A joint purchasing body for state shipyards and railway workshops is replacing its motor-driven carriages for long straight plasma cuts in plate.
It will place a framework contract by open tender, and each numbered need is judged separately.

1. Supply 400 portable rail-mounted cutting carriages a year, each with one length of rail. Each carries our 35 mm plasma machine torch.
2. Travel speed is adjustable from 100 to 3,000 mm/min, with 20 N of pull to drag the torch lead. The operator pushes the carriage freely to the start. It stays put when the power is off.
3. One rail length is at most 2 m long and gives at least 1.35 m of cut, straight to 0.5 mm. Lengths join for longer cuts.
4. The carriage also runs on our existing track, which has two 60 degree V-grooves, 7 mm deep and 152.4 mm apart, in a top face 10 mm above the plate. It also runs on bare steel, stainless or aluminium plate, clearing 7 mm of spatter.
5. With the torch upright, the cut can be set from 60 to 270 mm off the carriage's side. Bevels go to 45 degrees either way, and fine height adjustment is at least 45 mm.
6. It carries 3 kg of torch and lead at any reach without tipping. Once locked, the torch holds against 50 N downwards and 5 N m about the bevel axis.
7. One person lifts it: 20 kg at most without rail and torch.
8. Supply is 230 V single phase, 20 W, IP20. It starts the plasma source by closing a dry two-wire contact. One hand switch stops travel and arc without relying on software.
9. It works among hot dross, metal dust and oily plate. Wheels are changed without opening the electrics, and bearings are trade sizes.
10. This is a middle-priced tool that must last. The maker is a small sheet-metal and machining shop. It can pay for one simple moulding tool, and its plating bath is shorter than a rail.

The designer's answer:

**What the needs ask of the machine**

Pulling 20 N at 50 mm/s is only 1 W, so power is easy. Grip and balance are hard. The rail lies loose, the torch hangs outside the wheels, and the whole carriage may weigh only 20 kg. The worst case for balance and holder alike is a 50 N push on top of 3 kg at full reach.

**Staying on the rail by weight**

Magnets would hold the carriage down, but they collect metal dust and do nothing on stainless or aluminium plate. I use weight, placed where it counts.

At full reach the torch stands 309 mm outside the torch-side wheels, so 3 kg × 9.81 × 0.309 = 9.1 N m. Holder and arm bring the tipping moment to an estimated 12.4 N m, against 16.4 N m restoring.

The side wall away from the torch is 15 mm steel. It weighs 3.75 kg at 155 mm from the tipping line and gives 5.7 N m. A 6 mm aluminium wall there, like the one beside the torch, would give 0.8 N m, and the carriage would tip. The 1.6 kg counterweight on the arm's tail adds 1.6 × 9.81 × 0.217 = 3.4 N m.

**Driving by friction**

A rack on the rail would never slip, but the existing track has none. Both wheels on one axle are therefore driven, with bevelled rims in the grooves. The 60 degree flanks press with twice the wheel load. With an estimated 69 N on that axle, friction of 0.15 on an oily rail gives 138 × 0.15 = 21 N. But the lead pulls at the barrel's top, 0.29 m above the grooves. With the drive axle leading, that shifts 20 × 0.29 / 0.226 = 26 N to the idlers and leaves 43 × 2 × 0.15 = 13 N.

The 84 mm drive wheels bear on a flank band only 1.2 mm high, so the rolling diameter stays near 82.8 mm. A knurled flat tread carries them on bare plate.

The motor turns at 3,500 r/min. Through a 140:1 worm and a 20 to 40 tooth spur pair, the axle turns at 12.5 r/min, which is 3,250 mm/min. A pull of 20 N asks 20 × 0.0414 = 0.83 N m at the axle and 0.41 N m at the gearmotor, which is rated at 1.5 N m. The worm holds the carriage with the power off. An encoder on the motor lets the controller hold low speeds.

**Letting go of the worm**

A worm can't be pushed backwards, so the axle gear runs free on a bronze bush until a sprung collar locks it to the axle. Four square dogs would meet only every 65 mm of travel and would leave play. I use 48 pointed face teeth, which meet every 5.4 mm and wedge home.

At 20 N of pull the teeth push back with about 29 N, against 41 N from the spring. The knob's cam draws the collar back 3.4 mm, and the teeth overlap by 1.7 mm.

**Wheels that track**

Bearing blocks and idler knuckles are dowelled to one 8 mm chassis plate, whose holes are reamed in a jig. The axle runs in two 6001 bearings and each idler on two 608s. If the whole 200 N came on one drive wheel, 10 mm outside its bearing, the 10 mm seat would see 2 N m, or 21 MPa.

**Arm and torch holder**

The arm is a 22 mm bar of 7075 with rack teeth cut into it, sliding in two bronze bushes. A steel bar would add about 1 kg, with its centre outside the wheels at full reach. The aluminium one bends about 0.6 mm under 3 kg. A bronze key in a keyway stops it rolling. One turn of the knob moves it 47 mm, and a lever locks it.

The bevel turns on a 14 mm bronze pivot pinched in a slit block. Holding 5 N m at 7 mm radius needs 714 N of friction, or about 2.4 kN on each side at 0.15. The spigot's clamp has more to hold: the torch hangs 71 mm beside the arm, so 50 N on top of 3 kg twists it with 79.4 × 0.071 = 5.6 N m, which asks 2.7 kN. That takes 0.2 × 0.006 × 2,700 = 3.2 N m, or 77 N on the M6 lever's 42 mm handle: to be tested, with longer levers if a hand can't reach it.

Height is set by a rack on a dovetail slide. A sprung friction washer stops it sinking: 3 kg on the 7.5 mm pitch radius is 0.22 N m, or about 0.25 with the slide and clamp, against an estimated 0.6 N m of drag. A 50 N push on top brings that to 0.25 + 50 × 0.0075 = 0.63 N m, at which the brake alone would slip. A knurled M3 screw therefore locks the slide through its gib. Turned with 0.2 N m, it presses with about 330 N and adds 2 × 0.1 × 330 = 66 N of friction on the greased flanks. With the brake's 0.6 / 0.0075 = 80 N, that makes 146 N against the 0.63 / 0.0075 = 84 N asked. For a full bevel the barrel is set about 30 mm lower in its clamp.

**Heat, dust and the rail**

A zinc-plated 2 mm steel shield stands 5 mm off the torch-side wall. Sheet liners close the wheel arches off from gears and electrics, and felt rings guard the axle bearings.

The rail is two 32 × 10 mm steel flats welded to six ties. Both grooves are milled after welding and straightening, in one clamping. Each end has a pin and a looser socket, so any two lengths join. A carriage that ran off would fall with its arc burning, so a zinc-plated 20 × 10 mm steel bar is screwed across each open end, where it meets the chassis or the cover's tail. Where lengths join, its two screws come out. The two bars take 180 of the 1,574 mm that the wheels could run. The rail is too long for the bath and gets zinc-rich paint.

**Making 400 a year**

Walls, cover, shield and motor bracket are laser-cut, and folded where needed. Blocks are milled, while shafts and wheels are turned. Drive wheels and face teeth are hardened. The one moulding tool goes to the clutch knob, whose hollow skirt and grip would be slow to machine.

Gearmotor, 24 V supply, filter, switches, bearings and clamp levers are bought.

**Wiring and stopping**

Mains enters on the side away from the torch, through a fused and switched inlet and a filter. Earth has its own stud. The encoder cable is screened. While cutting, the direction switch itself carries the 24 V of the motor bridge and the arc relay, so its middle position cuts both. The arc switch's test position feeds the relay past it. The torch lead trails beside the rail.

**Assembly and service**

The axle is built up with its clutch and blocks, then dowelled to the chassis. Idler knuckles, motor and supply follow, then the walls with the arm guide between them. Wheels go on from outside. Later the drive wheels come off through the arches after one screw each. The torch-side idler needs the shield off first. The cover carries cam and knob, and the control panel lifts off on four screws.

**Check against the brief**

1. Volume: not shown. The shop's hours per carriage are to be worked out for eight a week. The 35 mm barrel fits its clamp.
2. Top speed: 3,250 mm/min calculated, 8% over at the motor's nominal speed. That and the 100 mm/min end are to be tested. Grip under a 20 N pull: 13 N on an oily rail with the drive axle leading, so it is missed; about 28 N with it trailing, to be tested. On bare plate there is no wedging: about 43 × 0.3 = 13 N when dry with the axle leading, and at most 95 × 0.15 = 14 N when oily either way, so it is missed there too. Free pushing: met with the clutch out. Holding with the power off: met with the clutch in.
3. Rail 1.82 m over its pins, cut 1,394 mm between the stops, lengths join: met. Straightness: to be tested.
4. Existing track: met, with the same grooves and gauge, and 4 mm of air above its top face. Clearance on plate: met, 8 mm. The carriage runs 1.4% faster on plate than on rail.
5. Reach: met, 53 to 301 mm from the shield. Height: met, 50 mm. Bevel: 45 degrees either way, but only with the pivot about 100 mm or more off the shield. Closer in, torch or plate fouls the carriage or rail, so it is missed there.
6. Tipping: a factor of 1.3, or about 1.1 with the torch leaning fully outwards and the lead's weight at its top, by estimate. At full reach with the torch upright, a hand pressing with 13 N uses up the margin, so a 50 N push there would tip the carriage: missed. The factor is to be tested, as are the clamps at 50 N and 5 N m. Once locked, the height slide holds a calculated 146 N against the 84 N that 50 N on top of 3 kg asks: met, and to be tested with the clamps.
7. Mass: met. The set is 27.9 kg; less 9.9 kg of rail with its stops and 0.9 kg of torch, the carriage is 17 to 18 kg.
8. 230 V and dry contact: met. Stop without software: met while cutting; with the arc switch at test, only the mains switch stops both, so it is missed there. 20 W: the motor's full 0.7 A and the 5 V side take 16.8 + 2.5 = 19.3 W before the supply's losses, so it is missed until the bridge's 1.5 A limit comes down to about 0.6 A. The draw at 20 N of pull and IP20 are to be tested. The stop is a toggle, not a latching mushroom button.
9. Wheel changes and trade bearings: met. Life in dust and hot dross: to be tested.
10. One moulding tool, and no rail in the bath: met. Price: not costed.

The stops fit this rail only. On the existing track and on bare plate the operator must stop the carriage in time, or it can run off and fall with its arc burning. Against a stop the drive wheels slip, and the arc burns on in one place until it is switched off. Both hazards stay open.

**To be done next**

None of this is in the model that follows yet. All four points hold up its release.

1. Fit an outrigger on the torch side, with rollers on the plate, against tipping. Its reach is to be worked out for the 50 N push, clear of the torch and without unloading the drive wheels.
2. Put a latching stop button in the 24 V line ahead of both switches, so that it also cuts the arc at test. Letting it out would restart travel and arc if the switches were still on, so the control board also needs a relay that stays off until it is set again by hand. That circuit is to be worked out.
3. Drive all four wheels: their 200 N give about 60 N on an oily rail and 30 N on oily plate. Ask the buyer whether full bevels are wanted closer in than 100 mm.
4. Fit a switch at each end of the carriage that a stop trips, opening the same 24 V line. Work out stops that clamp to the existing track and to bare plate.

design.py (build123d, millimetres) builds the pieces and their assembly, and ends with product, the parts list, where each made piece names the folder of its shop programs. Its other words: bodies: what moves as one, the first standing still; joins: how the copies of a body hold; joints: a tree, each at 0 in the pose drawn; stops: copies that meet at the end of a range; couples: gears, screws, belts and cables; followers: pushed along until they touch; springs: their two ends; order: each copy with the way it comes from, and how far; show: about six seconds of the product at work; carries: the load of its use; yearly: how many are made in a year; spec: the ratings, loads, sizes and flows of such a product; drives: what moves each axis; tools: tool points with their payload; harnesses: wires and cables with their ends, holds and runs, cut to length. Part 1 of 4:

FILE: design.py
"""Rail-mounted plasma cutting carriage. X runs along the arm toward the torch, Y along the rail, Z up from the plate."""

from collections import namedtuple
from math import acos, cos, degrees, pi, radians, sin, tan

from build123d import *


# ---------------------------------------------------------------- Fits and standard parts
LEAD = 0.5  # lead-in chamfer
RUN = 0.04  # comes off a shaft that runs or slides
PRESS = 0.03  # goes onto a shaft that is pressed in
JOURNAL = 0.006  # k6, under a ball bearing
PUSH = 0.005  # h6, under an inner ring that stands still
TIGHT_SEAT = 0.015  # N7, round an outer ring that turns
END_PLAY, KEY_PLAY, CLIP_PLAY = 0.2, 0.05, 0.05
PITCH = {3: 0.5, 4: 0.7, 5: 0.8, 6: 1}
TAP_DRILL = {3: 2.5, 4: 3.3, 5: 4.2, 6: 5}
CLEAR = {3: 3.4, 4: 4.5, 5: 5.5, 6: 6.6}
CLINCH = {3: (4.2, 6.3, 1.5), 4: (5.4, 7.9, 2)}  # shank, body, height
E_CLIP = {6: (12, 0.7), 10: (20, 1.2)}  # DIN 6799 by its groove: outside, thickness
CIRCLIP_D, CIRCLIP_GROOVE, CIRCLIP_T, CIRCLIP_BAND = 23, 1.1, 1, (2.5, 1.5)  # DIN 472 22 x 1: its groove's diameter and width; its thickness, back and tips
CIRCLIP_LUG, CIRCLIP_EYE, CIRCLIP_EYE_R, CIRCLIP_GAP = 4, 2, 9.3, 50
WASHER = {4: (4.3, 9, 0.8), 6: (6.4, 12, 1.6), 14: (15, 28, 2.5)}  # ISO 7089
WIDE_WASHER = {4: (4.3, 12, 1), 5: (5.3, 15, 1.2)}  # DIN 9021
SHIM, LOCK_WASHER = (10, 16, 1), (4.3, 8, 0.5)  # DIN 988, and DIN 6798 A pressed flat
Bearing = namedtuple("Bearing", "bore outside width inner")
B6001, B608 = Bearing(12, 28, 8, 17.1), Bearing(8, 22, 7, 12.5)
DOWEL_D, DOWEL_L, DOWEL_HOLE = 4, 12, 3.98  # m6 pins, in holes from the undersize dowel reamer
DOWEL_SOCKET = 4.15  # its play takes up the pitch of two pins whose holes are drilled in separate jigs
MODULE, PRESSURE, BACKLASH = 1, 20, 0.08
SHEET, BRACKET = 2, 3  # each is bent on an inner radius of its own thickness
X, Y, Z = Vector(1, 0, 0), Vector(0, 1, 0), Vector(0, 0, 1)

# ---------------------------------------------------------------- Rail
GAUGE, RAIL_L, RAIL_Y = 152.4, 1800, 57  # 6 inch V-groove track
RUNNER_W, RUNNER_T = 32, 10
GROOVE, GROOVE_ANGLE = 7, 60  # its flanks grip a wheel with twice the wheel's load
GROOVE_LEAN = tan(radians(GROOVE_ANGLE / 2))
RAIL_PIN, RAIL_PIN_X = (5, 20), -14  # each end has a pin and a socket, which line up the next length
RAIL_SEAT, RAIL_SOCKET = 4.98, 5.2  # the pin is tight in its own runner, and free in that of any other length
TIE_L, TIE_W, TIE_T, TIE_PITCH, TIE_END = 104, 50, 5, 356, 866
TIE_HOLE, TIE_HOLE_SPAN = 8, 60
RAIL_STOP, RAIL_STOP_SPAN, RAIL_STOP_INSET = (136, 20, 10), 118, 20  # a bar across each open end; between its screws; from the end to its middle
RAIL_STOP_YS = [RAIL_Y + side * (RAIL_L / 2 - RAIL_STOP_INSET) for side in (-1, 1)]
TIE_YS = [-TIE_END, *(k * TIE_PITCH for k in (-1.5, -0.5, 0.5, 1.5)), TIE_END]

# ---------------------------------------------------------------- Wheels
SINK, RIM_INNER = 4, 4  # how deep a rim sits in the groove, and how far inboard of it the rim ends
TREAD_W = 2 * (GROOVE - SINK) * GROOVE_LEAN  # the flat on which a wheel runs when there is no rail
TREAD_Z = RUNNER_T - SINK
WHEEL_D, WHEEL_W, WHEEL_BORE, WHEEL_HUB = 84, 11, 10, 17
WHEEL_RECESS_D, WHEEL_RECESS = 20, 4
FLANK_BAND, FLANK_RELIEF = 1.2, 3  # how high a driven flank bears, and the angle at which it then falls away from the groove
AXLE_Y, AXLE_Z = 288, TREAD_Z + WHEEL_D / 2
IDLER_D, IDLER_W, IDLER_HUB, IDLER_L, IDLER_LIP, IDLER_LIP_T = 64, 9, 28, 18, 19, 1
IDLER_Y, IDLER_Z = 62, TREAD_Z + IDLER_D / 2
IDLER_X = GAUGE / 2 - RIM_INNER + IDLER_W - IDLER_L
IDLER_GROOVE = IDLER_LIP_T + 2 * B608.width

# ---------------------------------------------------------------- Housing
INSIDE_W, SEAM = 142, 0.3
LEFT, RIGHT = -INSIDE_W / 2, INSIDE_W / 2  # inner faces of the cheeks
LEFT_T, RIGHT_T = 15, 6  # thick steel away from the torch, thin aluminium next to it
BELLY, CHASSIS_T = TREAD_Z + 8, 8  # 8 mm of ground clearance
FLOOR = BELLY + CHASSIS_T
CHASSIS_Y = (20, 363.5)
NOSE_Y, CHIN_Z, BROW_Y, BROW_ANGLE = -21, 52, 6, 22
CREASE_Y, DECK_Z, SLOPE, TAIL_Y = 65, 136, 11, 366
DECK = Pos(0, CREASE_Y, DECK_Z) * Rot(-SLOPE, 0, 0)  # frame of the sloping deck: y runs down it
COVER_PATH = [(TAIL_Y, BELLY), (TAIL_Y, DECK_Z - (TAIL_Y - CREASE_Y) * tan(radians(SLOPE))), (CREASE_Y, DECK_Z), (BROW_Y, DECK_Z),
              (NOSE_Y, DECK_Z - (BROW_Y - NOSE_Y) * tan(radians(BROW_ANGLE))), (NOSE_Y, CHIN_Z)]
SIDE_OUTLINE = [(19, BELLY, 4), (368, BELLY, 4), (378, 75, 30), (383, 122, 5), (364, 134, 5), (278, 113, 40), (220, 107, 40),
                (CREASE_Y, DECK_Z + 1, 20), (BROW_Y, DECK_Z + 1, 5), (NOSE_Y - 1, 126, 4), (NOSE_Y - 1, CHIN_Z, 5)]
ARCH_GAP = 2  # round each wheel
LINER_T, LINER_LAP, LINER_GAP = 1.5, 5, 0.75  # it laps each arch, and clears each hub
SHIELD_GAP, SHIELD_Z, SHIELD_SLOT, SHIELD_SLOT_ANGLE = 5, 20, 29, 131
SHIELD_X = RIGHT + RIGHT_T + SHIELD_GAP
SHIELD_SCREWS = [(3, 46), (64, 127), (345, 104), (345, 30)]
SPACER_D = 10
GUARD_BACK, GUARD_BEND, GUARD_ANGLE, GUARD_L = 32, 12, 45, 42.5
GUARD_PATH = [(GUARD_BEND - GUARD_L * cos(radians(GUARD_ANGLE)), GUARD_L * sin(radians(GUARD_ANGLE))), (GUARD_BEND, 0), (GUARD_BACK, 0)]
GUARD_W, GUARD_SCREWS = INSIDE_W - 1, [(k * 40, 26) for k in (-1.5, -0.5, 0.5, 1.5)]
CLEAT_W, CLEAT_H, CLEAT_L, CLEAT_Y = 10, 20, 136, 169
CLEAT_DOWN, CLEAT_ACROSS = (-36, 36), (-56, 0, 56)
CLEAT_XS = (LEFT + LINER_T + CLEAT_W / 2, RIGHT - LINER_T - CLEAT_W / 2)
LUG_W, LUG_LEG, LUG_HOLE = 20, 20, 12
LUG_PATH = [(0, LUG_LEG), (0, 0), (LUG_LEG, 0)]
LUG_SEATS = [Pos(0, NOSE_Y + SHEET, 68) * Rot(-90, 0, 0), Pos(0, NOSE_Y + SHEET, 96) * Rot(-90, 0, 0),
             DECK * Pos(0, 158, -SHEET) * Rot(180, 0, 0), Pos(0, TAIL_Y - SHEET, 54) * Rot(90, 0, 0)]
HANDLE_D, HANDLE_Y, HANDLE_Z = 24, 364, 118
CLIP_X, CLIP_W, CLIP_T, CLIP_TAIL, CLIP_WINDOW = 4, 46, 3, 30, (26, 16)
CLIP_SEAT_D, CLIP_SEAT = 22.5, (CLIP_X - LEFT - END_PLAY, CLIP_X - LEFT + CLIP_W + END_PLAY)

# ---------------------------------------------------------------- Drive and clutch
AXLE_D, AXLE_GROOVE, WHEEL_SEAT = 14, 10, WHEEL_BORE - 0.02  # it steps down to the bearings, and again to the wheels
BLOCK_X, BLOCK_T, BLOCK_L, BLOCK_BODY, BLOCK_TOP, BLOCK_FOOT, BLOCK_SCREW = 56, 12, 96, 66, 18, 13, 42
BLOCK_SHOULDER, BLOCK_LIP, AXLE_FELT = 2, 24, (16, 29, 2)  # hub and seat squeeze the felt by 15%
BLOCK_DOWEL, SEAT_PLAY = 30, 0.05  # the play keeps the dowelled blocks from preloading the bearings
BEARING_X = BLOCK_X + BLOCK_SHOULDER
HUB_X = BEARING_X + B6001.width
WHEEL_L = GAUGE / 2 - RIM_INNER + WHEEL_W - HUB_X
AXLE_END = HUB_X + WHEEL_L - WHEEL_RECESS - END_PLAY
WHEEL_KEY, COLLAR_KEY = (3, 8, 1.8), (5, 14, 3)  # DIN 6885 A: width and height, length, depth in the shaft
WHEEL_KEY_X, WHEEL_KEYWAY, COLLAR_KEYWAY = HUB_X + 7, 6.4, 9.3
END_WASHER_D, END_WASHER_T = 18, 4
GEAR_TEETH, PINION_TEETH, GEAR_W, GEAR_L, GEAR_X, GEAR_BORE, MESH_ANGLE = 40, 20, 8, 10, 4, 16, 27
CENTRES = MODULE * (GEAR_TEETH + PINION_TEETH) / 2
MOTOR_Y, MOTOR_Z = AXLE_Y - CENTRES * cos(radians(MESH_ANGLE)), AXLE_Z + CENTRES * sin(radians(MESH_ANGLE))
PINION_W, PINION_HUB, PINION_HUB_L, PINION_X = 10, 16, 8, -3
MOTOR_X, MOTOR_SHAFT, MOTOR_SHAFT_L, MOTOR_FLAT, MOTOR_PILOT = 21, 8, 24, 3, 14
GEARBOX, GEARBOX_NOSE, MOTOR_D, MOTOR_L, ENCODER_L = (58, 40, 30), 18, 31, 57, 16
MOTOR_SCREWS = [(y, z) for y in (-30, 10) for z in (-14, 14)]
MOUNT_Y, MOUNT_TOP, MOUNT_FOOT, MOUNT_SLOT = (-46, 18), 62, 34, 2
MOUNT_PATH = [(-MOUNT_FOOT, 0), (0, 0), (0, MOUNT_TOP)]
MOUNT_SCREWS = [(-23, -36), (-23, -19)]
# Gear and collar have pointed Hirth teeth on their faces, 5.4 mm of travel apart. Wherever the carriage stands, the spring wedges them home without play.
DOGS, DOG_ANGLE, DOG_D, DOG_BORE = 48, 60, 36, 28
DOG_MID, DOG_RELIEF, STROKE = 1.5, 0.15, 4  # middle plane above each face; what comes off each crest; lift of the cam
DOG_SLOPE = tan(pi / DOGS) / tan(radians(DOG_ANGLE / 2)) / 2  # crests and roots meet the middle plane on the axis
FORK_T, FORK_WEB, FORK_HALF, FORK_TINE, FORK_PLAY = 4, 45, 19, -6, 0.3
FORK_FREE = 0.6  # engaged, the blade stands clear of the collar, so that all the spring's force seats the teeth
COLLAR_L, COLLAR_FLANGE, COLLAR_GROOVE, COLLAR_NECK = 20, 5, 10, 24
COLLAR_X = GEAR_X - 2 * DOG_MID - COLLAR_L
COLLAR_KEY_X = COLLAR_X + 9
SPRING_D, SPRING_WIRE, SPRING_L, SPRING_FREE, SPRING_COILS = 19, 1.6, 18, 31, 4  # 41 N; the teeth push back with 29 N at the rated pull
SPRING_X = COLLAR_X - SPRING_L
AXLE_CLIP_XS = [SPRING_X - WASHER[AXLE_D][2] - E_CLIP[AXLE_GROOVE][1], GEAR_X - END_PLAY - E_CLIP[AXLE_GROOVE][1], GEAR_X + GEAR_L]
# The fork is clipped to its rod, which slides in both bearing blocks: 118 of span against the cam's 61 of offset.
ROD_OFFSET, ROD_D, ROD_GROOVE, ROD_END, ROD_HALF = 27, 8, 6, 6, 53
ROD_X = BLOCK_X - END_PLAY - ROD_HALF  # with the cover off, its shoulder meets the right block, and lets the finger no more than 0.2 under the cam
FORK_RIGHT = COLLAR_X + COLLAR_L - COLLAR_FLANGE - COLLAR_GROOVE + FORK_FREE + FORK_T
ROD_CLIP_XS = [FORK_RIGHT - FORK_T - CLIP_PLAY - E_CLIP[ROD_GROOVE][1], FORK_RIGHT + CLIP_PLAY]
CAM_D, CAM_T, CAM_LOW, CAM_NOSE, CAM_SHAFT, CAM_PIN_R, CAM_PIN_ANGLE, CLUTCH_TURN = 26, 8, 5, 2, 8, 9, 45, 90
CAM_BLOCK, CAM_BUSH, CAM_BUSH_L, CAM_SCREW_X = (42, 28, 12), 10, 15, 16
CAM_TOP, CAM_SHAFT_L, CAM_FLAT, CAM_FLAT_L, CAM_LEAD = -SHEET - CAM_BLOCK[2] - END_PLAY, 32, 3, 14, 1.5
FINGER_OUTLINE = [(16, -FORK_HALF, 3), (12, 11, 8), (-31, 22, 3), (-31, 34.5, 2), (10, 26.5, 5), (28, FORK_HALF, 5)]

# ---------------------------------------------------------------- Controls, in the deck's frame
CLUTCH_AT = (-41, 212)
FORK_LEFT = CLUTCH_AT[0] - CAM_LOW - FORK_T
KNOB_D, KNOB_RIM, KNOB_CROWN, KNOB_GAP, KNOB_SCREW_Z = 54, 6, 10, CAM_BUSH_L - CAM_BLOCK[2] - SHEET, 14  # it rides on the end of the bush
FIN_FOOT, FIN_TOP, FIN_H = 18, 14, 36
FIN_OUTLINE = [(-24, 4), (24, 4), (22, 32, 3), (8, FIN_H, 4), (-22, 20, 3)]
KNOB_WALL, FIN_HOLLOW = 2.5, [(-21.5, 3), (21.5, 3), (19.5, 30, 2), (8, 33, 2), (-19.5, 18.5, 2)]
PANEL, PANEL_AT, PANEL_LAP = (140, 134), (0, 75), 11
GASKET_T, PANEL_GAP, PANEL_SPACER = 3, 2, 6  # four spacers stop the foam's squeeze at a third
PANEL_TOP = PANEL_GAP + SHEET
PANEL_SCREWS = [(PANEL_AT[0] + i * 58, PANEL_AT[1] + j * (PANEL[1] - PANEL_LAP) / 2) for i in (-1, 1) for j in (-1, 1)]
DISPLAY_AT, WINDOW, WINDOW_LAP = (7, 34), (38, 12), 4
SPEED_AT, SPEED_HOLE, SPEED_KNOB, POT_SHAFT, POT_LUG = (-3, 82), 10, (22, 15), 6, 4.8
POT_BODY, POT_BUSH, POT_TOP, POT_FLAT, POT_FLAT_L = (9.5, 11, 10), (7, 5), 25, 1.5, 7
KNOB_FELT, SPEED_GAP = (6.5, 18, 2), 1.5  # the knob squeezes the felt by a quarter
DIRECTION_AT, ARC_SWITCH_AT = (44, 112), (-34, 60)
TOGGLE_HOLE, TOGGLE_THROW, TOGGLE_BODY, TOGGLE_LUG, TOGGLE_PITCH, TOGGLE_PIVOT = 12, 15, (15, 28, 16), 6, 9, 6
SOCKET_AT, SOCKET_HOLE, SOCKET_BACK, SOCKET_PINS, PLUG_L, MAINS_PLUG_L = (-49, 95), 16, 14, 6, 38, 64
BOARD, BOARD_AT, BOARD_T, STANDOFF_L, STANDOFF_THREAD = (80, 74), (16.5, 58), 1.6, 14, 6.5
BOARD_SCREWS = [(-19, 49), (52, 26), (-19, 90), (52, 90)]
BOARD_TOP = PANEL_TOP - STANDOFF_L

# ---------------------------------------------------------------- Mains side
INLET_AT, INLET_CUT, INLET_SCREW, INLET_SOCKET, INLET_DEPTH, TAB_L = (108, 96), (47.5, 28), 30, -10, 26, 8
SUPPLY, SUPPLY_AT, SUPPLY_SCREW, TERMINAL_PITCH, TERMINAL_Z = (82, 99, 30), (-18, 164), 27.5, 9.5, 13
FILTER, FILTER_AT, FILTER_SCREW = (44, 30, 24), (0, 62), 27
EARTH_STUDS, EARTH_STUD_L, NUT_M4, RING_T = [(-56, 94), (14, 94), (-48, 228)], 20, (7, 3.2), 0.8
COVER_BOND, PANEL_BOND, BOND_TAB = (-42, 152), (-36, 120), (8, 10)  # in the deck's frame

# ---------------------------------------------------------------- Idler knuckles
KNUCKLE, KNUCKLE_X = (24, 50, 24), 62
KNUCKLE_SCREWS, KNUCKLE_DOWELS = [(-12, -12), (-12, 12)], [(-5, -20), (-19, 20)]
PIN_SEAT, PIN_SEAT_L, PIN_COLLAR = 10, 18, 12

# ---------------------------------------------------------------- Arm
ARM_D, ARM_L, ARM_X, ARM_Y, ARM_Z = 22, 540, -220, 20, 102
RACK_PITCH_R = ARM_D / 2 - MODULE
SET_TEETH, SET_SHIFT, SET_SHAFT, SET_FLAT = 15, 0.3, 10, 4  # both hand pinions: 47 mm a turn
SET_R = MODULE * (SET_TEETH / 2 + SET_SHIFT)
CROSS_X, CROSS_Y = -10, ARM_Y + RACK_PITCH_R + SET_R
WEIGHT_D, WEIGHT_L, WEIGHT_BORE_L, WEIGHT_SCREW = 65, 65, 32, 16
WEIGHT_NECK, WEIGHT_GROOVE = 19, [WEIGHT_BORE_L - WEIGHT_SCREW + side * 3.5 for side in (-1, 1)]  # takes the weight's screw
ARM_GAPS, RACK_STOP = range(-26, 57), 5.4  # tooth gaps, counted from the pinion; a tooth meets uncut bar this far before it would mesh
CROSS_IN, CROSS_OUT = -169, round((1 - ARM_GAPS[0]) * pi * MODULE - RACK_STOP, 1)  # the torch stands 53 to 301 beyond the shield
ARM_KEY_X, ARM_KEY_D, ARM_KEY_HEAD, ARM_KEY_SCREW, KEYWAY_W, KEYWAY_FLOOR = 20, 12, (32, 3), 11, 6, 8
TONGUE_W = KEYWAY_W - 0.06  # it slides in the keyway once that is anodised
KEYWAY_END = ARM_KEY_X - CROSS_IN - ARM_X + 4.8
GUIDE_Y, GUIDE_Z = (-18, 32), (-20, 29)  # about the arm's axis
GUIDE_SCREWS = [(23, -10), (23, 14)]
ARM_BUSH, ARM_BUSH_L, ARM_BUSH_FLANGE, FLANGE_T = 25, 15, 30, 2
SET_BUSH, SET_BUSH_L, SET_BUSH_FLANGE = 18, 12, 22
CROSS_FLOOR, CROSS_PILOT, CROSS_TEETH_W, CROSS_NECK, CROSS_TOP, CROSS_FLAT_L = -7, 12, 14, 12.5, 62, 18
STAR_D, STAR_H, STAR_HUB, STAR_Z, STAR_SCREW = 50, 27, 20, DECK_Z + 1, 7
LOCK_X, PAD_D, PAD_L, LOCK_THREAD = 48, 4.9, 9, 11
LEVER_L, LEVER_HUB, LEVER_H, LEVER_RISE, LEVER_TURN = 42, 13, 20, 15, 60

# ---------------------------------------------------------------- Torch holder, about the bevel axis at the protractor's face
HOLDER = Pos(306, 33, 80)
HOLDER_W, HOLDER_Y, HOLDER_Z, HOLDER_TIP, SLIT = 30, (-27, -1), (-23, 36), 51, 1.5
SPIGOT_D, SPIGOT_Y, SPIGOT_Z = 14, ARM_Y - HOLDER.position.Y, ARM_Z - HOLDER.position.Z
SPIGOT_L = ARM_X + ARM_L - HOLDER.position.X + HOLDER_W / 2
ARM_PINCH_Z, BEVEL_PINCH_Z, BEVEL_PINCH_Y = 34, -16, -14
PIVOT_D, PIVOT_HEAD, PIVOT_HEAD_T, PIVOT_FLATS, PIVOT_TENON = 14, 18, 4, 10, 4
TENON_W = PIVOT_FLATS - 0.1  # it drops into the anodised mortise, and the pivot's screw clamps it there
BEVEL, BEVEL_PIN_R, STOP_GROOVE = 45, 12.5, 4.5
SECTOR_R, SECTOR_ANGLE, SECTOR_HEEL, SECTOR_Z, SECTOR_T, STEM_W, STEM_Z = 70, 44, 42, 34, 12, 56, -26
TICK_R, TICK_L, TICK_LONG, TICK_W, TICK_DEEP, TICK_STEP = 54, 5, 9, 1, 0.3, 5
BOSS_Z, BOSS_BACK = (-8, 54), 30
LIFT_Y, LIFT_Z, LIFT_FLOOR, LIFT = 13, 16, 3, [-3, 47]
DOVETAIL_Y, DOVETAIL_W, DOVETAIL_ANGLE, SLIDE_PLAY = 23.5, 36, 60, 0.02  # the gib is set to leave no more than a film of grease
GIB_T, GIB_GAP, GIB_ZS, GIB_SEAT, GIB_SEAT_X, GIB_SCREW_L = 3, 0.25, (8, 38), 3.2, -18.2, 12  # the slide lies behind both screws at any height
HEIGHT_LOCK_Z, HEIGHT_LOCK_HEAD = 48, (12, 7.5)  # a third screw, turned by hand, locks the slide through the gib
SLIDE_W, SLIDE_BACK, SLIDE_Z = 35, 33, (-42, 68)
STRIP_X, STRIP_W, STRIP_ROOM, SLIDE_GAPS = 10, 7, 0.5, range(-17, 5)  # the slide's rack
STRIP_TIP = LIFT_Y + SET_R - MODULE
LIFT_STOP, LIFT_STOP_SEAT, LIFT_STOP_DEEP = (-10, 32), 6.5, 3.5
LIFT_KNOB_X, LIFT_NECK, LIFT_NECK_L, LIFT_KNOB_D, LIFT_KNOB_L, FLUTES, FLUTE_D, FLUTE_DEEP = 31, 20, 32, 36, 22, 12, 6, 1.5
LIFT_SHAFT_END, LIFT_STUD, LIFT_SCREW_X, LIFT_FLAT_L = 55, 8.5, 45, 16
DRAG_WASHER, DRAG_T, DRAG_SQUARE, DRAG_SQUARE_L, DRAG_PILOT = (10.2, 22, 1.5), 4, 9, 4, 8.8
DRAG_SPRING_D, DRAG_WIRE, DRAG_SPRING_L, DRAG_FREE, DRAG_COILS = 13, 2, 13, 17, 3  # 163 N
TORCH_D, TORCH_Y, TORCH_TOP, STAND_OFF, NOZZLE_L, CAP_L = 35, 58, 300, 4, 16, 30  # 35 mm machine torch barrel
CLAMP_D, CLAMP_Z, CLAMP_H, CLAMP_STEP, CLAMP_PLAY, BARREL_SLIDE = 48, -23, 30, 2, 0.08, [-STAND_OFF - LIFT[1], 90]
EAR_L, EAR_W, EAR_SCREW, CLAMP_SCREWS = 42, 26, 33, (-16, 0)


# ---------------------------------------------------------------- Sketches and hole features
Drilling = namedtuple("Drilling", "at along d depth mouth tap tap_depth reamed seat", defaults=(0, 0, 0, False, None))
ON_BASE = (Align.CENTER, Align.CENTER, Align.MIN)
HANGING = (Align.CENTER, Align.CENTER, Align.MAX)


def plain(at, along, d, depth, mouth=0):
    return Drilling(Vector(at), along, d, depth, mouth)


def sunk(at, along, m, depth):
    """Clearance and countersink for an ISO 10642 screw."""
    return plain(at, along, CLEAR[m], depth, round(2.24 * m + 0.04, 1))


def reamed(at, along, d, depth, seat=None):
    return Drilling(Vector(at), along, d, depth, 0 if seat else d + 2 * LEAD, reamed=True, seat=seat)


def tapped(at, along, m, thread, depth=None, seat=None):
    """A blind hole is drilled three pitches past its thread."""
    return Drilling(Vector(at), along, TAP_DRILL[m], depth or thread + 3 * PITCH[m], 0 if seat else m + 0.6, m, thread, seat=seat)


def dowel_socket(at, along):
    """Takes the free half of a dowel."""
    return reamed(at, along, DOWEL_SOCKET, DOWEL_L / 2 + 2)


def drill(holes):
    """Cuts the holes in the part that is being built."""
    for hole in holes:
        wide = hole.tap or hole.d
        with Locations(Plane(hole.at, z_dir=hole.along)):
            Cylinder(hole.d / 2, hole.depth, align=ON_BASE, mode=Mode.SUBTRACT)
            if hole.tap:
                Cylinder(hole.tap / 2, hole.tap_depth, align=ON_BASE, mode=Mode.SUBTRACT)
            if hole.mouth:
                Cone(hole.mouth / 2, wide / 2, (hole.mouth - wide) / 2, align=ON_BASE, mode=Mode.SUBTRACT)
            if hole.seat:
                Cylinder(hole.seat[0] / 2, hole.seat[1], align=ON_BASE, mode=Mode.SUBTRACT)


def polar(radius, angle):
    return radius * cos(radians(angle)), radius * sin(radians(angle))


def outline(corners, plane=Plane.XY):
    """A closed sketch through corners (x, y) or (x, y, radius)."""
    with BuildSketch(plane) as sketch:
        Polygon(*[corner[:2] for corner in corners], align=None)
        for x, y, radius in (corner for corner in corners if len(corner) == 3):
            fillet(sketch.vertices().sort_by_distance((x, y, 0))[0], radius)
    return sketch.sketch


def stepped(steps, start=0, bore=0, lead=LEAD):
    """Half section of a turned piece along Z, from steps of (diameter, length), with its ends and its bore chamfered."""
    corners, z = [], start
    for d, length in steps:
        corners += [(d / 2, z), (d / 2, z + length)]
        z += length
    first, last, inner = corners[0][0], corners[-1][0], bore / 2
    outside = [(first - lead, start), (first, start + lead), *corners[1:-1], (last, z - lead), (last - lead, z)]
    inside = [(inner + LEAD, z), (inner, z - LEAD), (inner, start + LEAD), (inner + LEAD, start)] if bore else [(0, z), (0, start)]
    return outline(outside + inside, Plane.XZ)


def folded(path, thickness, plane):
    """Section of a sheet whose outer face follows a path that turns left at each bend."""
    ways = [(Vector(b) - Vector(a)).normalized() for a, b in zip(path, path[1:])]
    normals = [Z.cross(way) for way in [ways[0], *ways, ways[-1]]]
    inner = [Vector(p) + (m + n) * (thickness / (1 + m.dot(n))) for p, m, n in zip(path, normals, normals[1:])]
    inner = [(p.X, p.Y) for p in reversed(inner)]
    return outline([path[0], *((*p, 2 * thickness) for p in path[1:-1]), path[-1], inner[0], *((*p, thickness) for p in inner[1:-1]), inner[-1]], plane)


def tip_d(teeth, shift=0):
    return MODULE * (teeth + 2 + 2 * shift)


def tooth_gaps(teeth, shift=0, z=0):
    """The gaps of an involute spur gear that has a tooth on +X."""
    pitch_r, alpha = MODULE * teeth / 2, radians(PRESSURE)
    base, root, outer = pitch_r * cos(alpha), pitch_r + MODULE * (shift - 1.25), tip_d(teeth, shift) / 2 + 0.2
    half_tooth = (MODULE * (pi / 2 + 2 * shift * tan(alpha)) - BACKLASH) / (2 * pitch_r) + tan(alpha) - alpha
    foot = max(base, root + 0.25)
    radii = (foot, (foot + outer) / 2, outer)
    flank = [(r, 180 / teeth - degrees(half_tooth - tan(acos(base / r)) + acos(base / r))) for r in radii]
    sides = [[polar(root, side * flank[0][1] * 0.8), *(polar(r, side * a) for r, a in flank)] for side in (-1, 1)]
    with BuildSketch() as gap:
        with BuildLine():
            for side in sides:
                ThreePointArc(*side[1:])
            Polyline(sides[0][1], sides[0][0], sides[1][0], sides[1][1])
            Line(sides[0][-1], sides[1][-1])
        make_face()
    with BuildSketch(Plane.XY.offset(z)) as gaps:
        with PolarLocations(0, teeth, 180 / teeth):
            add(gap.sketch)
    return gaps.sketch


def rack_gaps(numbers, plane):
    """The gaps of a rack whose pitch line is the plane's X axis; its teeth point to +Y."""
    half, lean = (pi * MODULE / 2 + BACKLASH) / 2, tan(radians(PRESSURE))
    low, high = -1.25 * MODULE, 1.2 * MODULE
    with BuildSketch(plane) as gaps:
        with Locations(*[(k * pi * MODULE, 0) for k in numbers]):
            Polygon((-half - low * lean, low), (half + low * lean, low), (half + high * lean, high), (-half - high * lean, high), align=None)
    return gaps.sketch


def flat(distance, z0, z1, angle=0):
    """Mills a flat on the shaft that is being built, on the side at that angle."""
    with Locations(Rot(0, 0, angle) * Pos(distance, 0, z0)):
        Box(20, 40, z1 - z0, align=(Align.MIN, Align.CENTER, Align.MIN), mode=Mode.SUBTRACT)


def keyway(width, reach, length):
    """Broaches a keyway toward +X in the hub that is being built."""
    Box(reach, width, length, align=(Align.MIN, Align.CENTER, Align.MIN), mode=Mode.SUBTRACT)


def clip_groove(d, z):
    """Turns the groove for an E-clip in the shaft that is being built."""
    with BuildSketch(Plane.XY.offset(z)) as ring:
        Circle(d)
        Circle(d / 2, mode=Mode.SUBTRACT)
    extrude(ring.sketch, E_CLIP[d][1] + CLIP_PLAY, mode=Mode.SUBTRACT)


def stop_groove(radius, middle, sweep, plane=Plane.XY):
    """An arc groove in which a dowel swings through that angle."""
    lost = 2 * degrees((STOP_GROOVE - DOWEL_D) / 2 / radius)
    with BuildSketch(plane) as groove:
        with BuildLine(mode=Mode.PRIVATE) as arc:
            CenterArc((0, 0), radius, middle - (sweep - lost) / 2, sweep - lost)
        SlotArc(arc.edge(), STOP_GROOVE)
    return groove.sketch


# ---------------------------------------------------------------- Rail
RUNNER_MID = (TIE_L + RUNNER_W - GAUGE) / 2
RUNNER_HOLES = [reamed((RAIL_PIN_X, side * RAIL_L / 2, RUNNER_T / 2), -side * Y, d, RAIL_PIN[1] / 2 + 2)
                for side, d in ((-1, RAIL_SEAT), (1, RAIL_SOCKET))]
RAIL_STOP_XS = [side * RAIL_STOP_SPAN / 2 for side in (-1, 1)]
RAIL_STOP_THREADS = [tapped(((RAIL_STOP_SPAN - GAUGE) / 2, side * (RAIL_L / 2 - RAIL_STOP_INSET), RUNNER_T), -Z, 6, RUNNER_T, RUNNER_T) for side in (-1, 1)]
RAIL_STOP_HOLES = [sunk((x, 0, RAIL_STOP[2]), -Z, 6, RAIL_STOP[2]) for x in RAIL_STOP_XS]
TRAVEL = [RAIL_STOP_YS[0] + RAIL_STOP[1] / 2 - CHASSIS_Y[0], RAIL_STOP_YS[1] - RAIL_STOP[1] / 2 - TAIL_Y]  # the chassis meets one stop, the cover's tail the other
TIE_HOLES = [plain((side * TIE_HOLE_SPAN / 2, 0, TIE_T), -Z, TIE_HOLE, TIE_T, TIE_HOLE + 3) for side in (-1, 1)]


def make_runner():
    with BuildPart() as runner:
        with Locations((RUNNER_MID, 0, 0)):
            Box(RUNNER_W, RAIL_L, RUNNER_T, align=ON_BASE)
        vee = outline([(-GROOVE * GROOVE_LEAN, RUNNER_T), (0, RUNNER_T - GROOVE), (GROOVE * GROOVE_LEAN, RUNNER_T)], Plane.XZ)
        extrude(vee, RAIL_L / 2, both=True, mode=Mode.SUBTRACT)
        drill(RUNNER_HOLES + RAIL_STOP_THREADS)
    return runner.part


def make_rail_stop():  # comes off where another length joins
    with BuildPart() as stop:
        Box(*RAIL_STOP, align=ON_BASE)
        drill(RAIL_STOP_HOLES)
    return stop.part


def make_tie():
    with BuildPart() as tie:
        Box(TIE_L, TIE_W, TIE_T, align=ON_BASE)
        drill(TIE_HOLES)
    return tie.part


# ---------------------------------------------------------------- Housing
BLOCK_SCREWS, BLOCK_DOWELS = ([(side * (BLOCK_X + BLOCK_T / 2), AXLE_Y + y) for side in (-1, 1) for y in (-span, span)] for span in (BLOCK_SCREW, BLOCK_DOWEL))
CLEAT_SCREWS = [(x, CLEAT_Y + y) for x in CLEAT_XS for y in CLEAT_DOWN]
IDLER_BOLTS, IDLER_DOWELS = ([(side * (KNUCKLE_X + x), IDLER_Y + side * y) for side in (-1, 1) for x, y in places] for places in (KNUCKLE_SCREWS, KNUCKLE_DOWELS))
MOUNT_BOLTS = [(MOTOR_X + x, MOTOR_Y + y) for x, y in MOUNT_SCREWS]
SUPPLY_SCREWS = [(SUPPLY_AT[0], SUPPLY_AT[1] + side * SUPPLY_SCREW) for side in (-1, 1)]
FILTER_SCREWS = [(FILTER_AT[0] + side * FILTER_SCREW, FILTER_AT[1]) for side in (-1, 1)]
CHASSIS_THREADS = {4: GUARD_SCREWS + FILTER_SCREWS + EARTH_STUDS, 5: CLEAT_SCREWS, 6: BLOCK_SCREWS + IDLER_BOLTS + MOUNT_BOLTS}
CHASSIS_HOLES = [*(tapped((x, y, CHASSIS_T), -Z, m, CHASSIS_T, CHASSIS_T) for m, places in CHASSIS_THREADS.items() for x, y in places),
                 *(reamed((x, y, CHASSIS_T), -Z, DOWEL_HOLE, CHASSIS_T) for x, y in BLOCK_DOWELS + IDLER_DOWELS),
                 *(sunk((x, y, 0), Z, 3, CHASSIS_T) for x, y in SUPPLY_SCREWS)]


def make_chassis():
    with BuildPart() as chassis:
        with BuildSketch():
            with Locations((LEFT, CHASSIS_Y[0])):
                Rectangle(INSIDE_W, CHASSIS_Y[1] - CHASSIS_Y[0], align=Align.MIN)
        extrude(amount=CHASSIS_T)
        drill(CHASSIS_HOLES)
    return chassis.part


LUG_SCREWS = [((seat * Pos(0, 0, LUG_HOLE)).position.Y, (seat * Pos(0, 0, LUG_HOLE)).position.Z) for seat in LUG_SEATS]
CHEEK_SCREWS = [(CLEAT_Y + y, FLOOR + CLEAT_H / 2) for y in CLEAT_ACROSS]
GUIDE_BOLTS = [(ARM_Y + y, ARM_Z + z) for y, z in GUIDE_SCREWS]
INLET_SCREWS = [(INLET_AT[0] + side * INLET_SCREW, INLET_AT[1]) for side in (-1, 1)]
CHEEK_SINKS = {4: LUG_SCREWS, 5: CHEEK_SCREWS, 6: [*GUIDE_BOLTS, (HANDLE_Y, HANDLE_Z)]}
LEFT_CHEEK_HOLES = [*(sunk((*p, 0), Z, m, LEFT_T) for m, places in CHEEK_SINKS.items() for p in places),
                    *(tapped((*p, 0), Z, 3, 7) for p in INLET_SCREWS)]
RIGHT_CHEEK_HOLES = [*(sunk((*p, RIGHT_T), -Z, m, RIGHT_T) for m, places in CHEEK_SINKS.items() for p in places),
                     *(tapped((*p, RIGHT_T), -Z, 4, RIGHT_T, RIGHT_T) for p in SHIELD_SCREWS)]


def cheek_blank():
    """The side outline with both wheel arches and the hole that centres the arm's bush."""
    with BuildSketch() as blank:
        add(outline(SIDE_OUTLINE))
        for y, z, d in ((AXLE_Y, AXLE_Z, WHEEL_D), (IDLER_Y, IDLER_Z, IDLER_D)):
            with Locations((y, z)):
                Circle(d / 2 + ARCH_GAP, mode=Mode.SUBTRACT)
        fillet(blank.vertices().group_by(Axis.Y)[0].sort_by(Axis.X)[1:-1], 2)
        with Locations((ARM_Y, ARM_Z)):
            Circle(ARM_BUSH_FLANGE / 2 + 0.2, mode=Mode.SUBTRACT)
    return blank.sketch


def make_left_cheek():
    with BuildPart() as cheek:
        extrude(cheek_blank(), LEFT_T, dir=Z)
        with BuildSketch():  # mains inlet
            with Locations(INLET_AT):
                RectangleRounded(*INLET_CUT, 2)
        extrude(amount=LEFT_T, mode=Mode.SUBTRACT)
        drill(LEFT_CHEEK_HOLES)
    return cheek.part


def make_right_cheek():
    with BuildPart() as cheek:
        extrude(cheek_blank(), RIGHT_T, dir=Z)
        drill(RIGHT_CHEEK_HOLES)
    return cheek.part


def make_arch_liner():  # shuts both wheel arches of a cheek off from the gears and the electrics
    front, back = (IDLER_Y + side * (IDLER_D / 2 + ARCH_GAP + LINER_LAP) for side in (-1, 1))
    top, waist, step = IDLER_Z + IDLER_D / 2 + ARCH_GAP + LINER_LAP, FLOOR + CLEAT_H, FLOOR + SHEET + SEAM
    roof = [(y, DECK_Z - SHEET - SEAM - (y - CREASE_Y) * tan(radians(SLOPE)), 2)
            for y in (AXLE_Y + side * (WHEEL_D / 2 + ARCH_GAP + LINER_LAP) for side in (1, -1))]
    with BuildPart() as liner:
        with BuildSketch():
            add(outline([(front, step), (GUARD_BACK + SEAM, step), (GUARD_BACK + SEAM, FLOOR), (roof[0][0], FLOOR), *roof,
                         (roof[1][0], waist, 20), (back, waist, 20), (back, top, 2), (front, top, 2)]))
            for y, z, hub in ((AXLE_Y, AXLE_Z, WHEEL_HUB), (IDLER_Y, IDLER_Z, IDLER_HUB)):
                with Locations((y, z)):
                    Circle(hub / 2 + LINER_GAP, mode=Mode.SUBTRACT)
            with Locations(*CHEEK_SCREWS):
                Circle(CLEAR[5] / 2, mode=Mode.SUBTRACT)
        extrude(amount=LINER_T)
    return liner.part


def make_heat_shield():
    with BuildPart() as shield:
        with BuildSketch() as blank:
            add(outline([*SIDE_OUTLINE[:-3], (NOSE_Y - 1, DECK_Z + 1), SIDE_OUTLINE[-1]]))
            with Locations((0, SHIELD_Z)):
                Rectangle(4 * TAIL_Y, SHIELD_Z, align=(Align.CENTER, Align.MAX), mode=Mode.SUBTRACT)
            with Locations((AXLE_Y, AXLE_Z)):
                Circle(WHEEL_D / 2 + ARCH_GAP, mode=Mode.SUBTRACT)
            fillet(blank.vertices().group_by(Axis.Y)[0], 2)
            with Locations(Pos(ARM_Y, ARM_Z) * Rot(0, 0, SHIELD_SLOT_ANGLE) * Pos(SHIELD_SLOT, 0)):  # it comes off past the arm
                SlotCenterToCenter(2 * SHIELD_SLOT, SHIELD_SLOT, mode=Mode.SUBTRACT)
            fillet(blank.vertices().sort_by_distance(Vector(ARM_Y, ARM_Z) + polar(40, SHIELD_SLOT_ANGLE))[:2], 1.5)
            with Locations(*SHIELD_SCREWS):
                Circle(CLEAR[4] / 2, mode=Mode.SUBTRACT)
        extrude(amount=SHEET)
    return shield.part


def make_shield_spacer():
    with BuildPart() as spacer:
        revolve(stepped([(SPACER_D, SHIELD_GAP)], bore=CLEAR[4]))
    return spacer.part


CAM_SCREWS = [(CLUTCH_AT[0] + side * CAM_SCREW_X, CLUTCH_AT[1]) for side in (-1, 1)]
CROWN_HOLES = [(CROSS_X, CROSS_Y, SET_SHAFT + 2), (LOCK_X, ARM_Y, 8)]


def panel_opening():
    with BuildSketch() as opening:
        with Locations(PANEL_AT):
            RectangleRounded(PANEL[0] - 2 * PANEL_LAP, PANEL[1] - 2 * PANEL_LAP, 3)
    return opening.sketch


def deck_openings():
    with BuildSketch() as openings:
        add(panel_opening())
        for places, d in ((PANEL_SCREWS, CLINCH[3][0]), (CAM_SCREWS, CLEAR[4]), ([CLUTCH_AT], CAM_BUSH + 0.5), ([COVER_BOND], 4)):
            with Locations(*places):
                Circle(d / 2)
    return openings.sketch


def make_cover():
    with BuildPart() as cover:
        extrude(folded(COVER_PATH, SHEET, Plane.YZ.offset(LEFT + SEAM)), INSIDE_W - 2 * SEAM, dir=X)
        with BuildSketch(Plane(DECK)):
            add(deck_openings())
        extrude(amount=-SHEET, mode=Mode.SUBTRACT)
        drill(plain((x, y, DECK_Z), -Z, d, SHEET) for x, y, d in CROWN_HOLES)
    return cover.part


def make_cover_lug():
    with BuildPart() as lug:
        extrude(folded(LUG_PATH, SHEET, Plane.XZ), LUG_W / 2, both=True)
        drill([plain((0, 0, LUG_HOLE), X, CLINCH[4][0], SHEET)])
    return lug.part


def make_lower_guard():
    with BuildPart() as guard:
        extrude(folded(GUARD_PATH, SHEET, Plane.YZ), GUARD_W / 2, both=True)
        drill(plain((x, y, 0), Z, CLEAR[4], SHEET) for x, y in GUARD_SCREWS)
    return guard.part


CLEAT_HOLES = [*(plain((0, y, CLEAT_H), -Z, CLEAR[5], CLEAT_H) for y in CLEAT_DOWN),
               *(tapped((CLEAT_W / 2, y, CLEAT_H / 2), -X, 5, CLEAT_W, CLEAT_W) for y in CLEAT_ACROSS)]


def make_cleat():
    with BuildPart() as cleat:
        Box(CLEAT_W, CLEAT_L, CLEAT_H, align=ON_BASE)
        drill(CLEAT_HOLES)
    return cleat.part


HANDLE_HOLES = [tapped((0, 0, z), way, 6, 17) for z, way in ((0, Z), (INSIDE_W, -Z))]


def make_handle():
    with BuildPart() as handle:
        revolve(stepped([(HANDLE_D, CLIP_SEAT[0]), (CLIP_SEAT_D, CLIP_SEAT[1] - CLIP_SEAT[0]), (HANDLE_D, INSIDE_W - CLIP_SEAT[1])]))
        drill(HANDLE_HOLES)
    return handle.part


def make_handle_clip():  # springs into its seat on the handle
    inner = CLIP_SEAT_D / 2
    with BuildPart() as clip:
        with BuildSketch():
            Circle(inner + CLIP_T)
            Polygon((0, 0), polar(3 * inner, 180), polar(3 * inner, 250), polar(3 * inner, 318), align=None, mode=Mode.SUBTRACT)  # mouth
            with Locations((-inner - CLIP_T / 2, -CLIP_TAIL / 2)):
                Rectangle(CLIP_T, CLIP_TAIL)
            Circle(inner, mode=Mode.SUBTRACT)
        extrude(amount=CLIP_W)
        fillet(clip.edges().filter_by(Axis.X).group_by(Axis.Y)[0], 4)
        with BuildSketch(Plane((0, 0, CLIP_W / 2), x_dir=Z, z_dir=(*polar(1, 112), 0))):
            SlotOverall(*CLIP_WINDOW)
        extrude(amount=HANDLE_D, mode=Mode.SUBTRACT)
    return clip.part


# ---------------------------------------------------------------- Running gear
def wheel_rim(d, width, face):
    """Corners of a rim that sits on both flanks of the groove, from its inner side to its outer face."""
    middle = face - width + RIM_INNER
    return [(d / 2 - (abs(z) - TREAD_W / 2) / GROOVE_LEAN, middle + z) for z in (-RIM_INNER, -TREAD_W / 2, TREAD_W / 2, width - RIM_INNER)]


def driven_flank(side):
    """Corners of a drive wheel's flank, from the tread to its inner or outer face. It bears on a narrow band, so that drag hardly shifts the diameter it rolls on."""
    middle, band = WHEEL_L - WHEEL_W + RIM_INNER, TREAD_W / 2 + FLANK_BAND * GROOVE_LEAN
    face = RIM_INNER if side < 0 else WHEEL_W - RIM_INNER
    foot = FLANK_BAND + (face - band) / tan(radians(GROOVE_ANGLE / 2 - FLANK_RELIEF))
    return [(WHEEL_D / 2 - depth, middle + side * z) for depth, z in ((0, TREAD_W / 2), (FLANK_BAND, band), (foot, face))]


def make_drive_wheel():  # the tread is knurled to grip bare plate, and drawn plain
    bore, hub, floor = WHEEL_BORE / 2, WHEEL_HUB / 2, WHEEL_L - WHEEL_RECESS
    with BuildPart() as wheel:
        revolve(outline([(bore, LEAD), (bore + LEAD, 0), (hub - LEAD, 0), (hub, LEAD), (hub, WHEEL_L - WHEEL_W, 0.5),
                         *reversed(driven_flank(-1)), *driven_flank(1),
                         (WHEEL_RECESS_D / 2, WHEEL_L), (WHEEL_RECESS_D / 2, floor, 0.5), (bore, floor)], Plane.XZ))
        keyway(WHEEL_KEY[0], WHEEL_KEYWAY, WHEEL_L)
    return wheel.part


END_WASHER_HOLE = sunk((0, 0, END_WASHER_T), -Z, 4, END_WASHER_T)


def make_end_washer():
    with BuildPart() as washer:
        revolve(stepped([(END_WASHER_D, END_WASHER_T)]))
        drill([END_WASHER_HOLE])
    return washer.part


AXLE_HOLES = [tapped((0, 0, side * AXLE_END), -side * Z, 4, 10) for side in (-1, 1)]
AXLE_KEYS = [(-WHEEL_KEY_X, WHEEL_BORE, WHEEL_KEY), (WHEEL_KEY_X, WHEEL_BORE, WHEEL_KEY), (COLLAR_KEY_X, AXLE_D, COLLAR_KEY)]


def make_drive_axle():
    seats = [(WHEEL_SEAT, AXLE_END - HUB_X), (B6001.bore + JOURNAL, B6001.width)]
    with BuildPart() as axle:
        revolve(stepped([*seats, (AXLE_D - RUN, 2 * BEARING_X), *reversed(seats)], -AXLE_END))
        for x in AXLE_CLIP_XS:
            clip_groove(AXLE_GROOVE, x)
        for x, d, (width, length, depth) in AXLE_KEYS:
            with BuildSketch(Plane((d / 2 - depth, 0, x), x_dir=Z, z_dir=X)):
                SlotOverall(length, width)
            extrude(amount=d, mode=Mode.SUBTRACT)
        drill(AXLE_HOLES)
    return axle.part


BLOCK_BASE = FLOOR - AXLE_Z
BLOCK_SEAT = reamed((0, 0, BLOCK_T), -Z, B6001.outside, BLOCK_T - BLOCK_SHOULDER + SEAT_PLAY)
BLOCK_HOLES = [plain((0, 0, BLOCK_T), -Z, BLOCK_LIP, BLOCK_T), *(reamed((side * ROD_OFFSET, 0, 0), Z, ROD_END, BLOCK_T) for side in (-1, 1)),
               *(plain((side * BLOCK_SCREW, BLOCK_BASE, BLOCK_T / 2), Y, CLEAR[6], BLOCK_FOOT) for side in (-1, 1)),
               *(dowel_socket((side * BLOCK_DOWEL, BLOCK_BASE, BLOCK_T / 2), Y) for side in (-1, 1))]


def make_bearing_block():
    foot = BLOCK_BASE + BLOCK_FOOT
    half = [(BLOCK_L / 2, BLOCK_BASE, 1), (BLOCK_L / 2, foot, 1), (BLOCK_BODY / 2, foot, 3.5), (BLOCK_BODY / 2, 6, 4), (10, BLOCK_TOP, 10)]
    with BuildPart() as block:
        extrude(outline([*half, *((-x, y, r) for x, y, r in reversed(half))]), BLOCK_T, dir=Z)
        drill([BLOCK_SEAT, *BLOCK_HOLES])
    return block.part


def make_idler_wheel():  # its two bearings lie between a lip and a DIN 472 circlip
    seat, hub, lip = (B608.outside - TIGHT_SEAT) / 2, IDLER_HUB / 2, IDLER_LIP / 2
    with BuildPart() as wheel:
        revolve(outline([(seat, IDLER_LIP_T), (lip, IDLER_LIP_T), (lip, 0), (hub - LEAD, 0), (hub, LEAD), (hub, IDLER_L - IDLER_W, 0.5),
                         *wheel_rim(IDLER_D, IDLER_W, IDLER_L), (seat + LEAD, IDLER_L), (seat, IDLER_L - LEAD)], Plane.XZ))
        with Locations((0, 0, IDLER_GROOVE)):
            Cylinder(CIRCLIP_D / 2, CIRCLIP_GROOVE, align=ON_BASE, mode=Mode.SUBTRACT)
    return wheel.part


PIN_COLLAR_L, PIN_JOURNAL_L = IDLER_X + IDLER_LIP_T - KNUCKLE_X, 2 * B608.width - END_PLAY
PIN_HOLE = tapped((0, 0, PIN_COLLAR_L + PIN_JOURNAL_L), -Z, 4, 8)


def make_idler_pin():  # a screw and a washer on its end clamp the inner rings to its collar
    with BuildPart() as pin:
        revolve(stepped([(PIN_SEAT + PRESS, PIN_SEAT_L), (PIN_COLLAR, PIN_COLLAR_L), (B608.bore - PUSH, PIN_JOURNAL_L)], -PIN_SEAT_L))
        drill([PIN_HOLE])
    return pin.part


KNUCKLE_HOLES = [*(plain((*p, KNUCKLE[2]), -Z, CLEAR[6], KNUCKLE[2]) for p in KNUCKLE_SCREWS), *(dowel_socket((*p, 0), Z) for p in KNUCKLE_DOWELS),
                 reamed((0, 0, IDLER_Z - FLOOR), -X, PIN_SEAT, KNUCKLE[0])]


def make_idler_knuckle():  # two dowels give its wheel the gauge and keep it straight
    with BuildPart() as knuckle:
        Box(*KNUCKLE, align=(Align.MAX, Align.CENTER, Align.MIN))
        drill(KNUCKLE_HOLES)
    return knuckle.part


# ---------------------------------------------------------------- Drive and clutch
def make_motor_bracket():
    with BuildPart() as bracket:
        extrude(folded(MOUNT_PATH, BRACKET, Plane.XZ.offset(-MOUNT_Y[0])), MOUNT_Y[1] - MOUNT_Y[0], dir=Y)
        drill(plain((0, y, MOTOR_Z - FLOOR + z), -X, CLEAR[4], BRACKET) for y, z in MOTOR_SCREWS)
        drill([plain((0, 0, MOTOR_Z - FLOOR), -X, MOTOR_PILOT + 0.3, BRACKET)])
        with BuildSketch():  # slots to set the backlash
            with Locations(*MOUNT_SCREWS):
                SlotCenterToCenter(MOUNT_SLOT, CLEAR[6], rotation=90)
        extrude(amount=BRACKET, mode=Mode.SUBTRACT)
    return bracket.part


PINION_HOLE = tapped((0, PINION_HUB / 2, PINION_HUB_L / 2), -Y, 4, 6, 6)._replace(mouth=0)


def make_motor_pinion():
    with BuildPart() as pinion:
        revolve(stepped([(PINION_HUB, PINION_HUB_L), (tip_d(PINION_TEETH), PINION_W)], bore=MOTOR_SHAFT))
        extrude(tooth_gaps(PINION_TEETH, z=PINION_HUB_L), PINION_W, dir=Z, mode=Mode.SUBTRACT)
        drill([PINION_HOLE])
    return pinion.part


def dog_crest(d):
    return DOG_MID - DOG_RELIEF + DOG_SLOPE * d / 2


def dog_face(thickness):
    """A disc under Z = 0, on which the ring of face teeth stands with a gap on +X."""
    deep, inner, outer = 2 * DOG_MID, DOG_BORE / 2, DOG_D / 2
    half = deep * tan(radians(DOG_ANGLE / 2))
    with BuildPart() as gap:
        extrude(outline([(0, 0), (half, deep), (-half, deep)], Plane((0, 0, DOG_MID), x_dir=Y, z_dir=(1, 0, -DOG_SLOPE)).offset(inner - 1)), outer - inner + 2)
    with BuildPart() as disc:
        revolve(outline([(0, -thickness), (outer, -thickness), (outer, dog_crest(DOG_D)), (inner, dog_crest(DOG_BORE)), (inner, 0), (0, 0)], Plane.XZ))
        with PolarLocations(0, DOGS):
            add(gap.part, mode=Mode.SUBTRACT)
    return disc.part


def make_axle_gear():
    with BuildPart() as gear:
        revolve(stepped([(tip_d(GEAR_TEETH), GEAR_W)], GEAR_L - GEAR_W))
        extrude(tooth_gaps(GEAR_TEETH), GEAR_L, dir=Z, mode=Mode.SUBTRACT)
        with Locations(Rot(180, 0, 180 / DOGS)):
            add(dog_face(GEAR_L - GEAR_W))
        drill([reamed((0, 0, 0), Z, GEAR_BORE, GEAR_L), reamed((0, 0, GEAR_L), -Z, GEAR_BORE, LEAD)])
    return gear.part

def make_dog_collar():
    with BuildPart() as collar:
        revolve(stepped([(DOG_D, COLLAR_L - COLLAR_FLANGE - COLLAR_GROOVE), (COLLAR_NECK, COLLAR_GROOVE + COLLAR_FLANGE)], bore=AXLE_D))
        with Locations((0, 0, COLLAR_L)):
            add(dog_face(COLLAR_FLANGE))
        drill([reamed((0, 0, COLLAR_L), -Z, AXLE_D, COLLAR_L)])
        keyway(COLLAR_KEY[0] + KEY_PLAY, COLLAR_KEYWAY, COLLAR_L)
    return collar.part


def fork_leg(blade):
    """One leg of the fork up to its bend, about the axle: the blade in the collar's groove, or the finger on the cam."""
    root, jaw = FORK_WEB - 2 * FORK_T, COLLAR_NECK + 2 * FORK_PLAY
    with BuildSketch() as leg:
        tip = [(FORK_TINE, FORK_HALF, 2), (FORK_TINE, -FORK_HALF, 2)] if blade else FINGER_OUTLINE[::-1]
        add(outline([(root, -FORK_HALF), (root, FORK_HALF), *tip]))
        if blade:
            with Locations((-jaw / 2, 0)):
                SlotCenterToCenter(jaw, jaw, mode=Mode.SUBTRACT)
    return leg.sketch


FORK_HOLE = reamed((FORK_RIGHT, ROD_OFFSET, 0), -X, ROD_D, FORK_RIGHT - FORK_LEFT)


def make_clutch_fork():
    with BuildPart() as fork:
        with BuildSketch():
            with Locations(((FORK_LEFT + FORK_RIGHT) / 2, 0)):
                RectangleRounded(FORK_RIGHT - FORK_LEFT, 2 * FORK_WEB, 2 * FORK_T)
                RectangleRounded(FORK_RIGHT - FORK_LEFT - 2 * FORK_T, 2 * (FORK_WEB - FORK_T), FORK_T, mode=Mode.SUBTRACT)
            split(bisect_by=Plane.ZX.offset(FORK_WEB - 2 * FORK_T))
        extrude(amount=FORK_HALF, both=True)
        for x, blade in ((FORK_LEFT, False), (FORK_RIGHT - FORK_T, True)):
            with BuildSketch(Plane.YZ.offset(x)):
                add(fork_leg(blade))
            extrude(amount=FORK_T)
        drill([FORK_HOLE])
    return fork.part


def make_fork_rod():
    spigot = (ROD_END - RUN, BLOCK_T)
    with BuildPart() as rod:
        revolve(stepped([spigot, (ROD_D - 2 * RUN, 2 * ROD_HALF), spigot], -ROD_HALF - BLOCK_T))
        for x in ROD_CLIP_XS:
            clip_groove(ROD_GROOVE, x - ROD_X)
    return rod.part


CAM_HOLE = reamed((*polar(CAM_PIN_R, CAM_PIN_ANGLE), -CAM_T), Z, DOWEL_HOLE, CAM_T)


def make_clutch_cam():  # two flats with a nose between them: the knob leaves neither without working against the spring
    with BuildPart() as cam:
        with BuildSketch():
            with Locations((-CAM_LOW, -CAM_LOW - STROKE)):
                RectangleRounded(CAM_D, CAM_D, CAM_NOSE, align=Align.MIN)
        extrude(amount=-CAM_T)
        chamfer(cam.faces().sort_by(Axis.Z)[0].edges(), CAM_LEAD)  # leads it past the fork's finger as the cover goes on
        Cylinder(CAM_D / 2, CAM_T, align=HANGING, mode=Mode.INTERSECT)
        Cylinder((CAM_SHAFT - RUN) / 2, CAM_SHAFT_L, align=ON_BASE)
        chamfer(cam.edges().sort_by(Axis.Z)[-1], LEAD)
        flat(CAM_FLAT, CAM_SHAFT_L - CAM_FLAT_L, CAM_SHAFT_L, 180)
        drill([CAM_HOLE])
    return cam.part


CAM_BLOCK_HOLES = [reamed((0, 0, 0), Z, CAM_BUSH, CAM_BLOCK[2]), *(tapped((side * CAM_SCREW_X, 0, 0), Z, 4, CAM_BLOCK[2], CAM_BLOCK[2]) for side in (-1, 1))]


def cam_groove():
    return stop_groove(CAM_PIN_R, CAM_PIN_ANGLE - CLUTCH_TURN / 2, CLUTCH_TURN)


def make_cam_bracket():
    with BuildPart() as bracket:
        Box(*CAM_BLOCK, align=ON_BASE)
        fillet(bracket.edges().filter_by(Axis.Z), 4)
        extrude(cam_groove(), STOP_GROOVE, dir=Z, mode=Mode.SUBTRACT)
        drill(CAM_BLOCK_HOLES)
    return bracket.part


KNOB_BORE_L = CAM_TOP + CAM_SHAFT_L - KNOB_GAP
KNOB_INSERT_X, KNOB_INSERT_L, KNOB_PLAY, KNOB_DRAFT = -8.2, 4, 0.25, 0.6
KNOB_HOLES = (plain((-FIN_FOOT / 2, 0, KNOB_SCREW_Z), X, 5, FIN_FOOT / 2 - 1),)


def knob_fin(corners, wall=0):
    """The pointer, or the hollow inside its wall; both taper for the mould."""
    foot, top = FIN_FOOT / 2 - wall, FIN_TOP / 2 - wall
    with BuildPart() as fin:
        extrude(outline(corners, Plane.YZ), FIN_FOOT, both=True)
        extrude(outline([(-foot, 0), (foot, 0), (top, FIN_H), (-top, FIN_H)], Plane.XZ), KNOB_D, both=True, mode=Mode.INTERSECT)
        flanks = fin.faces().sort_by(Axis.X)
        fillet([edge for face in (flanks[0], flanks[-1]) for edge in face.edges().sort_by(Axis.Z)[1:]], 1 if wall else 2)
    return fin.part


def knob_skin():
    rim = KNOB_D / 2
    with BuildPart() as skin:
        revolve(outline([(0, 0), (rim, 0), (rim - 0.1, KNOB_RIM, 3), (rim / 2, KNOB_CROWN, 20), (0, KNOB_CROWN)], Plane.XZ))
        add(knob_fin(FIN_OUTLINE))
    return skin.part


def knob_boss():  # its seat is D-shaped, so that the shaft's flat takes the torque
    bore, outside = CAM_SHAFT / 2 + KNOB_PLAY, CAM_SHAFT / 2 + KNOB_PLAY + KNOB_WALL
    with BuildPart() as boss:
        Cone(outside, outside + 0.6, FIN_H, align=ON_BASE)
        with BuildSketch():
            Circle(bore)
            split(bisect_by=Plane.YZ.offset(-CAM_FLAT - KNOB_PLAY))
        extrude(amount=FIN_H, taper=KNOB_DRAFT, mode=Mode.SUBTRACT)
        Cone(bore + 0.1, bore, KNOB_BORE_L - CAM_FLAT_L + 1, align=ON_BASE, mode=Mode.SUBTRACT)
    return boss.part
